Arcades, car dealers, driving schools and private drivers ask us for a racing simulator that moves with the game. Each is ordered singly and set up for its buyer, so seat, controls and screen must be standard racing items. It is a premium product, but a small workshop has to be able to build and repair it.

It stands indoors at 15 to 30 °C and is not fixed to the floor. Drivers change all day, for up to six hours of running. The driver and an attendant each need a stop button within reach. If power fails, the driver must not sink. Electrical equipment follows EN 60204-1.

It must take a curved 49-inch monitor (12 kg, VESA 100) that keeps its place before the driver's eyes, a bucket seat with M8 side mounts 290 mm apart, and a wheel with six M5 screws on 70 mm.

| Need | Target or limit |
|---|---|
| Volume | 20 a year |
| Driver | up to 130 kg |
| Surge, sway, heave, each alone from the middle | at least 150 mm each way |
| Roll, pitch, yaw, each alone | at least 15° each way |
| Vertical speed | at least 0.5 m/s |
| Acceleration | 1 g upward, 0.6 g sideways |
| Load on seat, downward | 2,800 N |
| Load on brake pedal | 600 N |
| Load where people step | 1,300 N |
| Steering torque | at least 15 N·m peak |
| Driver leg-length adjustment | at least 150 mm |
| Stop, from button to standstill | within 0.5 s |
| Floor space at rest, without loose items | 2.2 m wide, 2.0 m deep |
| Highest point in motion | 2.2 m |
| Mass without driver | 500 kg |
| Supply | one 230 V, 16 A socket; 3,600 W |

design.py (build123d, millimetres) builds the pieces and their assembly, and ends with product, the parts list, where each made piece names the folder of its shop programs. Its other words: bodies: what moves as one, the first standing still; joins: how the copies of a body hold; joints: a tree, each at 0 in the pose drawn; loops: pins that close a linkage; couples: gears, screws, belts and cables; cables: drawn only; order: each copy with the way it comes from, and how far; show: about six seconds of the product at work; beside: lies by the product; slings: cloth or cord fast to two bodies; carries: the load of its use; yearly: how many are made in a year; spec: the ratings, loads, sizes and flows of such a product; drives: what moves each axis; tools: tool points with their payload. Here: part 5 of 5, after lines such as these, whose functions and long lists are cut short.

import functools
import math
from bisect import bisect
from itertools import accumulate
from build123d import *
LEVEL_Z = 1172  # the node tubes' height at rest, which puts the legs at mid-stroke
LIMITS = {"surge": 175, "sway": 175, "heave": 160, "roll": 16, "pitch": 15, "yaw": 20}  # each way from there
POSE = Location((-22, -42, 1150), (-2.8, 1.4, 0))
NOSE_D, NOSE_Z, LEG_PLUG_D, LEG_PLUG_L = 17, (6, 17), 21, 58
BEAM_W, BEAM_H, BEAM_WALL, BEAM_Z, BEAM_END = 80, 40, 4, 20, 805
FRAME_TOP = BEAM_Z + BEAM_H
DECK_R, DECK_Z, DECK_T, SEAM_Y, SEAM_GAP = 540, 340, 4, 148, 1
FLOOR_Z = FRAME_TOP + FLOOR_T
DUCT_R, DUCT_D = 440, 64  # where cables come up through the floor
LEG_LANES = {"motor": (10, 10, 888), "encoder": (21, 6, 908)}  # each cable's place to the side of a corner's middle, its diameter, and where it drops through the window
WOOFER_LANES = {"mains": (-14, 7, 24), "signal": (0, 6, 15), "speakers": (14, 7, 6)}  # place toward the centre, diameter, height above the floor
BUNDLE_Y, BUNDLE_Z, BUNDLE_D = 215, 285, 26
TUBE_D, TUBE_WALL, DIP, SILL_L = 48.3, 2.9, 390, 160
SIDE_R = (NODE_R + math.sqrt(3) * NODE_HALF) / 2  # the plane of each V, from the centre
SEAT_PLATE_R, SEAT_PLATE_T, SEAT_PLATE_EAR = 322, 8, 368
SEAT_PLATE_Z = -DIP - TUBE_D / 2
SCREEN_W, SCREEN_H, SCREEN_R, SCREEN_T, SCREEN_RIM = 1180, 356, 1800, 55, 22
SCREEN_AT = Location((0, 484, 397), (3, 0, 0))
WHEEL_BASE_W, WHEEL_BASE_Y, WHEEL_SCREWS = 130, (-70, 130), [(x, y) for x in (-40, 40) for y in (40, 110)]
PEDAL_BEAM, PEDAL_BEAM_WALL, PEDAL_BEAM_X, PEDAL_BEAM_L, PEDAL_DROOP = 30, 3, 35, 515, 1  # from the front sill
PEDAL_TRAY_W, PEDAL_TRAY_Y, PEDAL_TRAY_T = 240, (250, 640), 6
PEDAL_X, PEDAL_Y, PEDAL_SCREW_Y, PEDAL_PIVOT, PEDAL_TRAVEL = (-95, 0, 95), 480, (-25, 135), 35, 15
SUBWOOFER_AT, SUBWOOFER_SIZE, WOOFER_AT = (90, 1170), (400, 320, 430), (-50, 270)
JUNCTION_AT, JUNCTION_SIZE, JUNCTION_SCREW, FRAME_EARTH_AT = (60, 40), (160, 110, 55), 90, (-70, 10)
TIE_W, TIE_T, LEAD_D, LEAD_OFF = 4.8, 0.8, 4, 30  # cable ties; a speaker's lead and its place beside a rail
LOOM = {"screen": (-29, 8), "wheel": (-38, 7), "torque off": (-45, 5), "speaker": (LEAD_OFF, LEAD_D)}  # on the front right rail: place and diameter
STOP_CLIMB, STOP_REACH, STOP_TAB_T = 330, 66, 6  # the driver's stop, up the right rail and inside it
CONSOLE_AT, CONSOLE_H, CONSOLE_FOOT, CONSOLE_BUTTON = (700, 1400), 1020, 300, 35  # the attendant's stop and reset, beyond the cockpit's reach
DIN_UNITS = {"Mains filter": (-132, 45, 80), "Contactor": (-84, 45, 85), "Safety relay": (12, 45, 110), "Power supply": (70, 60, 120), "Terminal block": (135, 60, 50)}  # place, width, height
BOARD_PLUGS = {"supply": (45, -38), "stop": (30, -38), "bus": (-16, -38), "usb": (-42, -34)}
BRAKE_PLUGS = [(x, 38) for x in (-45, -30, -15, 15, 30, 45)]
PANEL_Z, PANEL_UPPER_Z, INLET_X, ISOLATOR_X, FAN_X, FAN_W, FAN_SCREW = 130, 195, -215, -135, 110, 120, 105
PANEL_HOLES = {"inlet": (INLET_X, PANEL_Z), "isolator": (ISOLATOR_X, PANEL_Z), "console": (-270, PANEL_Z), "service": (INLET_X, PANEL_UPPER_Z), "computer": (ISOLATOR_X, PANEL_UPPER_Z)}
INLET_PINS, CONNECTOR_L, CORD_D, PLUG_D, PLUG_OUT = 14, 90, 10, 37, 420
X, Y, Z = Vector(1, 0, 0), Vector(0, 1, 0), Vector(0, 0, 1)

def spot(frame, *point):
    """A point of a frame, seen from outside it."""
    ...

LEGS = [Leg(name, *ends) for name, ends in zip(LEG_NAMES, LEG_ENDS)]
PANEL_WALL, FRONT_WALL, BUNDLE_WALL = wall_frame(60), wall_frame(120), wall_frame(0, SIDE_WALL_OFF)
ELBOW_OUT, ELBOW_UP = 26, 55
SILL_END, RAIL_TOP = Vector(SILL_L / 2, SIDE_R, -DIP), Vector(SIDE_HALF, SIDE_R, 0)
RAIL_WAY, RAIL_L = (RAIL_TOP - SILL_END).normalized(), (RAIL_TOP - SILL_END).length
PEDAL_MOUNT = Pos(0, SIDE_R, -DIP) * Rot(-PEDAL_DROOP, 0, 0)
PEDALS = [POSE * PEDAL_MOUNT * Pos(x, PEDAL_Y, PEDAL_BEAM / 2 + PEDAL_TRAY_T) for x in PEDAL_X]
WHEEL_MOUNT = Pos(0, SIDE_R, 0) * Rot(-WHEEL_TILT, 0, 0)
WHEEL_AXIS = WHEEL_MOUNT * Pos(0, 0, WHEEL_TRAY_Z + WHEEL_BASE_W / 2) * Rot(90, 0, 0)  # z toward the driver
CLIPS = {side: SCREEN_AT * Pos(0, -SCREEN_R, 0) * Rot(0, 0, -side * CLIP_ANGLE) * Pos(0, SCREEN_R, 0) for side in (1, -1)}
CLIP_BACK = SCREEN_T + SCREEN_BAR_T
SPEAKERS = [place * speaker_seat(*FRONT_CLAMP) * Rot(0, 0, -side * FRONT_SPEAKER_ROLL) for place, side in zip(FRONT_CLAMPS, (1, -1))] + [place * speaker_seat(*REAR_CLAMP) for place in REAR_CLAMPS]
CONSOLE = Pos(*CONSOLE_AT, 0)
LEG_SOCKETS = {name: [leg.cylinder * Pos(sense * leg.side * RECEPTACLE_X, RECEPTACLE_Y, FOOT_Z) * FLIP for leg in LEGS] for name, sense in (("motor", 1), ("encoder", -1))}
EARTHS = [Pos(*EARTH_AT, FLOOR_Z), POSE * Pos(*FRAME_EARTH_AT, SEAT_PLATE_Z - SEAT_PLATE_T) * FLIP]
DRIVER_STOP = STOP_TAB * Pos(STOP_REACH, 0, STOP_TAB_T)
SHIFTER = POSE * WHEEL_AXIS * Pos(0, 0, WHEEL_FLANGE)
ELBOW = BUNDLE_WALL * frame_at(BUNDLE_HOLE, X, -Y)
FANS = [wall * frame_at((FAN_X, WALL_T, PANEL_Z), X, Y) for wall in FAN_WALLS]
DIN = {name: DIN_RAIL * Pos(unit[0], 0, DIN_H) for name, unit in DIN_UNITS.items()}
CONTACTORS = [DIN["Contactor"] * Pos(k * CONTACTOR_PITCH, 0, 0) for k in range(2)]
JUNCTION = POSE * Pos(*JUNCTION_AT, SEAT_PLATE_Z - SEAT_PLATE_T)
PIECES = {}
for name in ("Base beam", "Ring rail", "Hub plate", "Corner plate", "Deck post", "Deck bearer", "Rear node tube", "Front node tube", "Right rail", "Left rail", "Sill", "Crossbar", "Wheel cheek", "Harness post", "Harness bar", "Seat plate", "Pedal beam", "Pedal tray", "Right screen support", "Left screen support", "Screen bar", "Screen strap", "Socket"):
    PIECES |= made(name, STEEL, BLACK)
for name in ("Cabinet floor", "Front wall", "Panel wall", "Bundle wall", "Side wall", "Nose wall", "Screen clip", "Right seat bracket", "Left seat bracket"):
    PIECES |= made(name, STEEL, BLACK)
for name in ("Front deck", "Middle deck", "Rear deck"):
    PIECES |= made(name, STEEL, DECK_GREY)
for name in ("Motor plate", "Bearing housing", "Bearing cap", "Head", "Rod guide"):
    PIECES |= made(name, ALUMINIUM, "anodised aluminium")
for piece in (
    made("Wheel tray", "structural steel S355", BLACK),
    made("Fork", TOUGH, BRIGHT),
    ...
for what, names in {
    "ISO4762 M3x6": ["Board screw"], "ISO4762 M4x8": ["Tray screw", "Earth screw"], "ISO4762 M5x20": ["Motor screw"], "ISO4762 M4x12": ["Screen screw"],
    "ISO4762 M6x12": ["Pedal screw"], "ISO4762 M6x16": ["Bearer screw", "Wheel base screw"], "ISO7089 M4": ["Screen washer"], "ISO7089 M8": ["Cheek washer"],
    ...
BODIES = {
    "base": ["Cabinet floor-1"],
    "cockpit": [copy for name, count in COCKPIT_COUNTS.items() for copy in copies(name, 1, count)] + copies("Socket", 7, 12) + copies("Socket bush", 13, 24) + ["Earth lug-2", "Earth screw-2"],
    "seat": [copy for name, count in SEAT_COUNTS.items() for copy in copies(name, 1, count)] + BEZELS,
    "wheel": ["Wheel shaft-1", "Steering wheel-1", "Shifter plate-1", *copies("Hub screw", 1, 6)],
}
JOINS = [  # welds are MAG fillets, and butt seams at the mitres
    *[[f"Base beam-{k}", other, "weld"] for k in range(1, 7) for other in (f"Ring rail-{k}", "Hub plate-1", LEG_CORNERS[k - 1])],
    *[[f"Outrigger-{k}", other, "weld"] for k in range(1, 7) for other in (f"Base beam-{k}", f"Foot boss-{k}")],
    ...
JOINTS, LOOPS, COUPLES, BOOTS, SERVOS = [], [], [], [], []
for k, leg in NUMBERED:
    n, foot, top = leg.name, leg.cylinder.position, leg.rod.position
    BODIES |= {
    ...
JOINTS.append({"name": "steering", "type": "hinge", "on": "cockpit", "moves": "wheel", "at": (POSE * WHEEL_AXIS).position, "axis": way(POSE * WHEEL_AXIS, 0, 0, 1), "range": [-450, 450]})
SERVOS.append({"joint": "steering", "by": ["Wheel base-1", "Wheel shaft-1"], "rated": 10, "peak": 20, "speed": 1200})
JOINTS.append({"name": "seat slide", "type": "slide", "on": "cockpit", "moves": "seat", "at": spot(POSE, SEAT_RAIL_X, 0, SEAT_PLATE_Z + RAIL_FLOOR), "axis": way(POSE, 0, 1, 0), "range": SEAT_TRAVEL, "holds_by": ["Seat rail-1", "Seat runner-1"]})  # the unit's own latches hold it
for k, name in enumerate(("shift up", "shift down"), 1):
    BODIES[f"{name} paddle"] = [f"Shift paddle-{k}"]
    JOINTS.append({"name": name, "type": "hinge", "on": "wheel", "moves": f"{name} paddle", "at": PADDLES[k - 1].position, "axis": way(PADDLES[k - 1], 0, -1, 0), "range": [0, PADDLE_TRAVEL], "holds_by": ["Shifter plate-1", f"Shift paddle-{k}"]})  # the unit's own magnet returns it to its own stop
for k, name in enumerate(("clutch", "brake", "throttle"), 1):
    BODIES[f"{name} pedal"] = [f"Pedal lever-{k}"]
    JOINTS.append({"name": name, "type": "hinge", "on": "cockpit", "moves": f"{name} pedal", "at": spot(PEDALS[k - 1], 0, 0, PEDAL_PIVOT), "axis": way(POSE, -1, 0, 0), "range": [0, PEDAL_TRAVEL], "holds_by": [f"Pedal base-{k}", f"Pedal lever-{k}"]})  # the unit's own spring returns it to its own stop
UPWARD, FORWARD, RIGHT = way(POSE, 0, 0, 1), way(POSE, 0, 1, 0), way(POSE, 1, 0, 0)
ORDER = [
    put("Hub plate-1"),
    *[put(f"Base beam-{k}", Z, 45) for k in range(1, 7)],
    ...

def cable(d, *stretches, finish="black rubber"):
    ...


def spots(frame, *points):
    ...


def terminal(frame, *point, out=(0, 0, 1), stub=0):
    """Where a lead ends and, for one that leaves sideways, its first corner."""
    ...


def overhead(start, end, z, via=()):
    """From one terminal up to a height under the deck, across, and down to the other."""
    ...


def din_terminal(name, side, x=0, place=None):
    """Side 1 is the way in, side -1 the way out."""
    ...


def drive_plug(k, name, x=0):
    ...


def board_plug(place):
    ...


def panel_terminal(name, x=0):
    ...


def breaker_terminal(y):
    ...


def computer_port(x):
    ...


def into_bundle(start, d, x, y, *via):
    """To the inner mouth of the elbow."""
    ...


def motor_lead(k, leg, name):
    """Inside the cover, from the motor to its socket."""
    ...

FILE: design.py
def leg_cable(k, leg, name):
    """From its plug in a free loop through the corner plate's window, and between the beams to the drive."""
    lane, d, drop = LEG_LANES[name]
    lane, tail = leg.side * lane, spots(LEG_SOCKETS[name][k], (0, 0, LEG_PLUG_L), (0, 0, LEG_PLUG_L + 5))
    under = spots(leg.corner, (1.5 * lane, -drop, FRAME_TOP - 3), (1.5 * lane, -drop, BEAM_Z), (lane, -BEAM_END, BEAM_Z), (lane, -DUCT_R, BEAM_Z))
    return cable(d, (f"{leg.name} cylinder", tail), ("base", under[:-1] + overhead(under[-1:], drive_plug(k, name), 272)))


def from_subwoofer(name):
    """Along the floor, to the foot of its way through the front grommet."""
    inward, _, z = WOOFER_LANES[name]
    return [Vector(0, SUBWOOFER_AT[1] - SUBWOOFER_SIZE[1] / 2, z), Vector(0, DUCT_R - inward, z)]


def pedal_lead(k):
    """From the junction box between the gussets, along the right beam's inner face, and round the tray's end."""
    x, z, end = PEDAL_BEAM_X - (PEDAL_BEAM + LEAD_D) / 2, (k - 1) * LEAD_D, PEDAL_TRAY_Y[1] + 18
    start = [(x + 2 * z - 8, JUNCTION_AT[1] + JUNCTION_SIZE[1] / 2, -440), *spots(PEDAL_MOUNT, (x + 2 * z - 8, 30, -50), (x, 100, z), (x, PEDAL_BEAM_L + 20, z), (PEDAL_X[k], end - 50, z), (PEDAL_X[k], end, z))]
    return cockpit_cable(LEAD_D, start, spots(PEDALS[k], (0, end - PEDAL_Y, 25), (0, 120, 25)))


def up_the_rail(turn, side, off, climb, out, aside):
    """From the junction box's face that looks out, close under the seat plate and up a rail, that far outside its axis; in the cockpit's frame."""
    low = SEAT_PLATE_Z - SEAT_PLATE_T - 9
    box = Vector(*JUNCTION_AT, low) + Vector(out.X * JUNCTION_SIZE[0], out.Y * JUNCTION_SIZE[1]) / 2 + out.cross(Z) * aside
    rail = [(side * (SILL_END.X + RAIL_WAY.X * s), SIDE_R + off, RAIL_WAY.Z * s - DIP) for s in (60, climb)]
    return [box, box + out * 30, *spots(Rot(0, 0, turn), (*rail[0][:2], low), *rail)]


def cockpit_cable(d, start, end):
    return cable(d, ("cockpit", spots(POSE, *start) + end))


def speaker_terminal(k, x, y, stub):
    return terminal(SPEAKERS[k], x, y, 0, out=(0, 0, -1), stub=stub)[::-1]


EARTH_GREEN = "green plastic"
FILTERED = [din_terminal("Mains filter", -1, x) for x in (-16, -8, 0, 8, 16)]
CORD = [(-CONNECTOR_L, FLOOR_Z + PANEL_Z), (-150, FLOOR_Z + PANEL_Z), (-180, 6), (-340, 6), (-385, PLUG_D / 2), (-PLUG_OUT, PLUG_D / 2)]
CONSOLE_CORD = [(-LEG_PLUG_L, FLOOR_Z + PANEL_Z), (-110, FLOOR_Z + PANEL_Z), (-140, 4), (-620, 4)]
CABLES = [
    cable(CORD_D, ("base", spots(PANEL_WALL, *[(INLET_X, y, z - FLOOR_Z) for y, z in reversed(CORD)]))),
    *[lead(k, leg, name) for k, leg in enumerate(LEGS) for name in LEG_LANES for lead in (motor_lead, leg_cable)],
    cable(7, ("base", spots(PANEL_WALL, *[(PANEL_HOLES["console"][0], y, z - FLOOR_Z) for y, z in CONSOLE_CORD]) + spots(CONSOLE, (0, -CONSOLE_FOOT, 4), (0, -CONSOLE_FOOT / 2, 4)))),
    cable(8, ("base", panel_terminal("inlet", 8) + panel_terminal("isolator", -8)[::-1])),
    *[cable(d, ("base", overhead(start, end, z, via))) for d, start, end, z, *via in (
        (8, panel_terminal("isolator", 8), breaker_terminal(30), 282),
        (8, breaker_terminal(-30), din_terminal("Mains filter", 1), 240, (215, 273), (275, 235)),
        (8, FILTERED[4], din_terminal("Contactor", 1), 195),
        (8, din_terminal("Contactor", -1), din_terminal("Contactor", 1, 0, CONTACTORS[1]), 185),
        (8, din_terminal("Contactor", -1, 0, CONTACTORS[1]), din_terminal("Terminal block", 1), 225),
        (6, FILTERED[3], din_terminal("Power supply", 1), 240),
        (7, FILTERED[2], computer_port(-90), 296),
        *[(7, din_terminal("Terminal block", -1, 9 * k - 22), drive_plug(k, "mains"), 262 + 7 * k, *[(170, 70)] * (k > 2)) for k in range(6)],
        (5, din_terminal("Power supply", -1, -15), din_terminal("Safety relay", 1, 6), 210),
        (4, din_terminal("Power supply", -1, 15), terminal(FANS[0], 0, 0, 25, stub=16), 255),
        (4, din_terminal("Power supply", -1, 8), terminal(FANS[1], 0, 0, 25, stub=16), 215, (60, 130), (-100, 420)),
        (5, din_terminal("Power supply", -1, 23), drive_plug(3, "control", -9), 264),
        *[(5, drive_plug(k, "control", 9), drive_plug((k + 1) % 6, "control", -9), 264) for k in (3, 4, 5, 0, 1)],
        (5, din_terminal("Power supply", -1), board_plug(BOARD_PLUGS["supply"]), 252, (20, 60), (-20, -300)),
        (5, din_terminal("Safety relay", -1, 6), board_plug(BOARD_PLUGS["stop"]), 246, (30, 60), (-10, -300)),
        *[(4, din_terminal("Safety relay", -1, -6 * k), din_terminal("Contactor", 1, 15, place), 200 + 6 * k) for k, place in enumerate(CONTACTORS)],
        (7, panel_terminal("console"), din_terminal("Safety relay", 1), 262),
        (5, panel_terminal("service"), computer_port(90), 296, (0, 215)),
        (3, panel_terminal("computer"), computer_port(110), 286, (0, 200)),
        (4, drive_plug(5, "bus out"), din_terminal("Safety relay", 1, 16), 276),
        (4, terminal(DIN["Safety relay"], 0, 0, DIN_UNITS["Safety relay"][2]), drive_plug(0, "bus in", 12), 282),
        (4, computer_port(60), board_plug(BOARD_PLUGS["usb"]), 258, (-60, 40), (0, -280)),
        (5, board_plug(BOARD_PLUGS["bus"]), drive_plug(0, "bus in"), 270),
        *[(5, drive_plug(k, "bus out"), drive_plug(k + 1, "bus in"), 254, (0, 0)) for k in range(5)],
        *[(4, board_plug(place), drive_plug(k, "brake"), 300, (place[0], -120)) for k, place in enumerate(BRAKE_PLUGS)],
    )],
    into_bundle(FILTERED[1], 7, -8, -5), into_bundle(computer_port(20), 10, -7, 6, (-240, 215)), into_bundle(din_terminal("Safety relay", 1, -6), 5, 9, -4),
    into_bundle(terminal(DIN["Terminal block"], 0, 0, DIN_UNITS["Terminal block"][2]), 7, 1, -10), into_bundle(din_terminal("Safety relay", -1, 16), 4, 1, 0),  # the steering motor's mains and its safe torque off
    into_bundle(from_subwoofer("speakers"), WOOFER_LANES["speakers"][1], 8, 6, (300, 225)),
    *[cable(WOOFER_LANES[name][1], ("base", overhead(start, from_subwoofer(name), z))) for name, start, z in (("mains", FILTERED[0], 298), ("signal", computer_port(-30), 270))],
    {"d": BUNDLE_D, "finish": "#242223 fabric", "through": [
        ["base", spot(ELBOW, 0, 0, ELBOW_OUT), Z], ["base", spot(ELBOW, 0, ELBOW_UP - 15, ELBOW_OUT), Z], ["base", (476, 232, 416), (-1, 0.2, 0)], ["base", (330, 262, 368), (-1, 0.1, -0.1)],
        ["base", (40, 230, 380), (-1, -0.5, 0.2)],
        ["cockpit", spot(JUNCTION, 0, 0, -JUNCTION_SIZE[2] - 20), UPWARD]]},
    cockpit_cable(LOOM["screen"][1], up_the_rail(0, 1, LOOM["screen"][0], 360, Y, 35), spots(POSE, (325, SIDE_R - 30, -50), (325, SIDE_R + 40, -50), (400, SIDE_R + 50, 60)) + spots(POSE * CLIPS[1], (-45, CLIP_BACK + 36, -SCREEN_H / 2 - 20), (-45, CLIP_BACK + 36, -95)) + spots(POSE * SCREEN_AT, (150, SCREEN_T + 35, -95), (150, SCREEN_T - 6, -95))),
    cockpit_cable(LOOM["wheel"][1], up_the_rail(0, 1, LOOM["wheel"][0], 250, Y, 46), spots(POSE * WHEEL_MOUNT, (175, -35, -55), (175, 90, -20), (40, 175, 50)) + spots(POSE * WHEEL_AXIS, (40, 0, -175), (40, 0, -WHEEL_BASE_Y[1]))),
    cockpit_cable(LOOM["torque off"][1], up_the_rail(0, 1, LOOM["torque off"][0], 240, Y, 55), spots(POSE * WHEEL_MOUNT, (170, -42, -64), (170, 95, -28), (20, 185, 45)) + spots(POSE * WHEEL_AXIS, (20, 0, -185), (20, 0, -WHEEL_BASE_Y[1]))),
    cockpit_cable(LEAD_D, up_the_rail(-120, -1, -LEAD_OFF, STOP_CLIMB - 120, X, 35), spots(DRIVER_STOP, (0, 50, -32), (0, 18, -32))),
    cable(3, ("wheel", spots(SHIFTER, (0, 52, -10), (0, 52, -40), (0, 27, -40)))),
    *[cockpit_cable(LEAD_D, up_the_rail(0, side, LEAD_OFF, RAIL_L - 45, out, 22), spots(POSE, (side * 385, SIDE_R + 26, 20)) + speaker_terminal(k, 0, -side * 26, 24)) for k, side, out in ((0, 1, Y), (1, -1, -X))],
    *[cockpit_cable(LEAD_D, up_the_rail(-side * 120, side, -LEAD_OFF, RAIL_L - 190, -Y, -side * 36), speaker_terminal(k, -42, -side * 29, 48)) for k, side in ((2, 1), (3, -1))],
    *[pedal_lead(k) for k in range(len(PEDAL_X))],
    cable(4, ("base", overhead(panel_terminal("inlet", -8), terminal(EARTHS[0], 22, 0, 3, out=(1, 0, 0), stub=16), 250)), finish=EARTH_GREEN),
    cable(4, ("cockpit", spots(EARTHS[1], (22, 0, 3), (JUNCTION_AT[0] - JUNCTION_SIZE[0] / 2 - FRAME_EARTH_AT[0], 0, 3))), finish=EARTH_GREEN),
]


# The controller allows 1.2 g upward and 0.7 g sideways; with the cockpit 175 mm off centre, the base would lift a foot at 1.1 g.
# Within LIMITS the legs are 1071 to 1338 long. The controller board refuses leg lengths that lie outside them, so that cockpit and deck stay 30 mm from the legs.
def travel(**move):
    """What the controller asks of each leg; a mixed move is scaled back until its shares of the limits add up to one."""
    excess = max(1, sum(abs(amount) / LIMITS[axis] for axis, amount in move.items()))
    surge, sway, heave, roll, pitch, yaw = (move.get(axis, 0) / excess for axis in LIMITS)
    pose = Location((sway, surge, LEVEL_Z + heave), (pitch, roll, yaw)) * POSE.inverse()
    return {f"{leg.name} leg": round(((pose * leg.rod).position - leg.cylinder.position).length - leg.length) for leg in LEGS}


product = {
    "name": "Racing simulator motion platform",
    "yearly": 20,

    "pieces": PIECES,
    "bodies": BODIES,
    "joins": JOINS,
    "joints": JOINTS,
    "loops": LOOPS,
    "couples": COUPLES,
    "slings": BOOTS + [[f"{side} shoulder belt-1", "cockpit", "seat"] for side in ("Right", "Left")],
    "drives": SERVOS,
    "tools": [{"on": "Seat plate-1", "at": spot(POSE, 0, -40, -120), "payload_kg": 130}],
    # 230 V, 16 A: plug, cord of 3 x 2.5 mm2, inlet, isolator, breaker, filter; from the filter to computer, 24 V supply, subwoofer and screen, and through both contactors and the terminal block to all seven drives: six legs and steering.
    # The controller caps what the six leg drives draw at 2.0 kW, because 250 kg at 2.2 g and 0.5 m/s would ask 2.7 kW for lifting alone; in hard use the whole draws about 2.2 kW, 10 to 14 A. At rest a motor gives two fifths of its rated torque.
    # 24 V, 10 A: supply to safety relay, both fans, controller board and, in a chain of 2 x 1.5 mm2, the leg drives' control inputs; the safety relay feeds the contactors' coils, the seven safe-torque-off inputs and the board's brake rail (six brakes of 0.4 A, fuse 4 A).
    # 12 V, 0.1 A: a regulator on the controller board feeds three dual gate drivers, which switch the six brakes' MOSFETs; pull-downs keep the brakes shut while the controller is in reset.
    # Stop: the console's and the driver's button lie in series on the safety relay's two channels, with the leg drives' ready contacts. Its instant contacts ramp the legs down at 0.5 g;
    # 0.3 s later the delayed ones drop the brakes, safe torque off and both contactors. Only the console's reset starts it again, once the contactors' mirror contacts (a second pair in each coil lead) have closed.
    # Start: the leg drives boot on their 24 V alone and close their ready contacts with the contactors still open, so the reset finds both channels shut; a drive's fault is read and cleared by CAN.
    # Each motor: phases, earth and brake pair from its drive (5 A rated, 15 A peak) in a screened 10 mm cable; its encoder in a 6 mm cable; both plug into the foot block.
    # Each brake: from the board through its drive's brake relay, which opens at once on a fault of that drive; suppressor diodes, not freewheel diodes, let it close in 20 ms.
    # Signals: computer to board by USB, board to the drives by CAN in a chain whose further pairs carry quick stop, safe torque off and ready. The computer's button and its USB and network socket are on the panel wall.
    # Earth: from the inlet to a lug on the base, from each drive to its motor, and from the junction box to the steering motor's case and to a lug on the cockpit, which its bushes insulate; the seats of the lugs and of the deck's and wheel tray's screws are left bare.
    # Sound: computer to the subwoofer's amplifier, and from there back through the cabinet and the bundle to the four speakers.
    # Cockpit: the bundle brings the screen's mains, the steering motor's switched mains and safe torque off, the driver's stop, earth, video, USB and sound to the junction box. The paddles reach the steering motor's USB through its slip ring.
    "cables": CABLES,
    "order": ORDER,
    "show": [
        {"move": travel(surge=50, pitch=12) | {"throttle": 15, "shift up": 5}, "seconds": 1},
        {"move": travel(sway=45, roll=13) | {"steering": 120, "shift up": 0}, "seconds": 1},
        {"move": travel(sway=-45, roll=-13) | {"steering": -120}, "seconds": 1.2},
        {"move": travel(sway=40, yaw=15) | {"steering": 60}, "seconds": 1},
        {"move": travel(heave=160) | {"steering": 0}, "seconds": 0.9},
        {"move": travel(surge=-30, heave=-70, pitch=-7) | {"throttle": 0, "brake": 15, "clutch": 15, "shift down": 5}, "seconds": 1},
        {"move": {joint["name"]: 0 for joint in JOINTS if joint["name"].endswith(" leg")} | {"brake": 0, "clutch": 0, "shift down": 0}, "seconds": 0.7},
    ],
    "carries": [{"on": ["Seat shell-1"], "newtons": 1300}],
    "beside": ["Subwoofer-1", "Console stand-1"],
    "spec": {
        "grams": 380000, "volts": 230, "watts": 3600,
        "loads": [  # the driver at 2.2 g, braking, and standing on the deck
            {"on": "Seat shell-1", "newtons": 2800, "way": -Z},
            {"on": "Pedal base-2", "newtons": 600, "way": FORWARD},
            {"on": "Front deck-1", "newtons": 1300, "way": -Z, "at": (0, 370, DECK_Z)},
        ],
    },
}
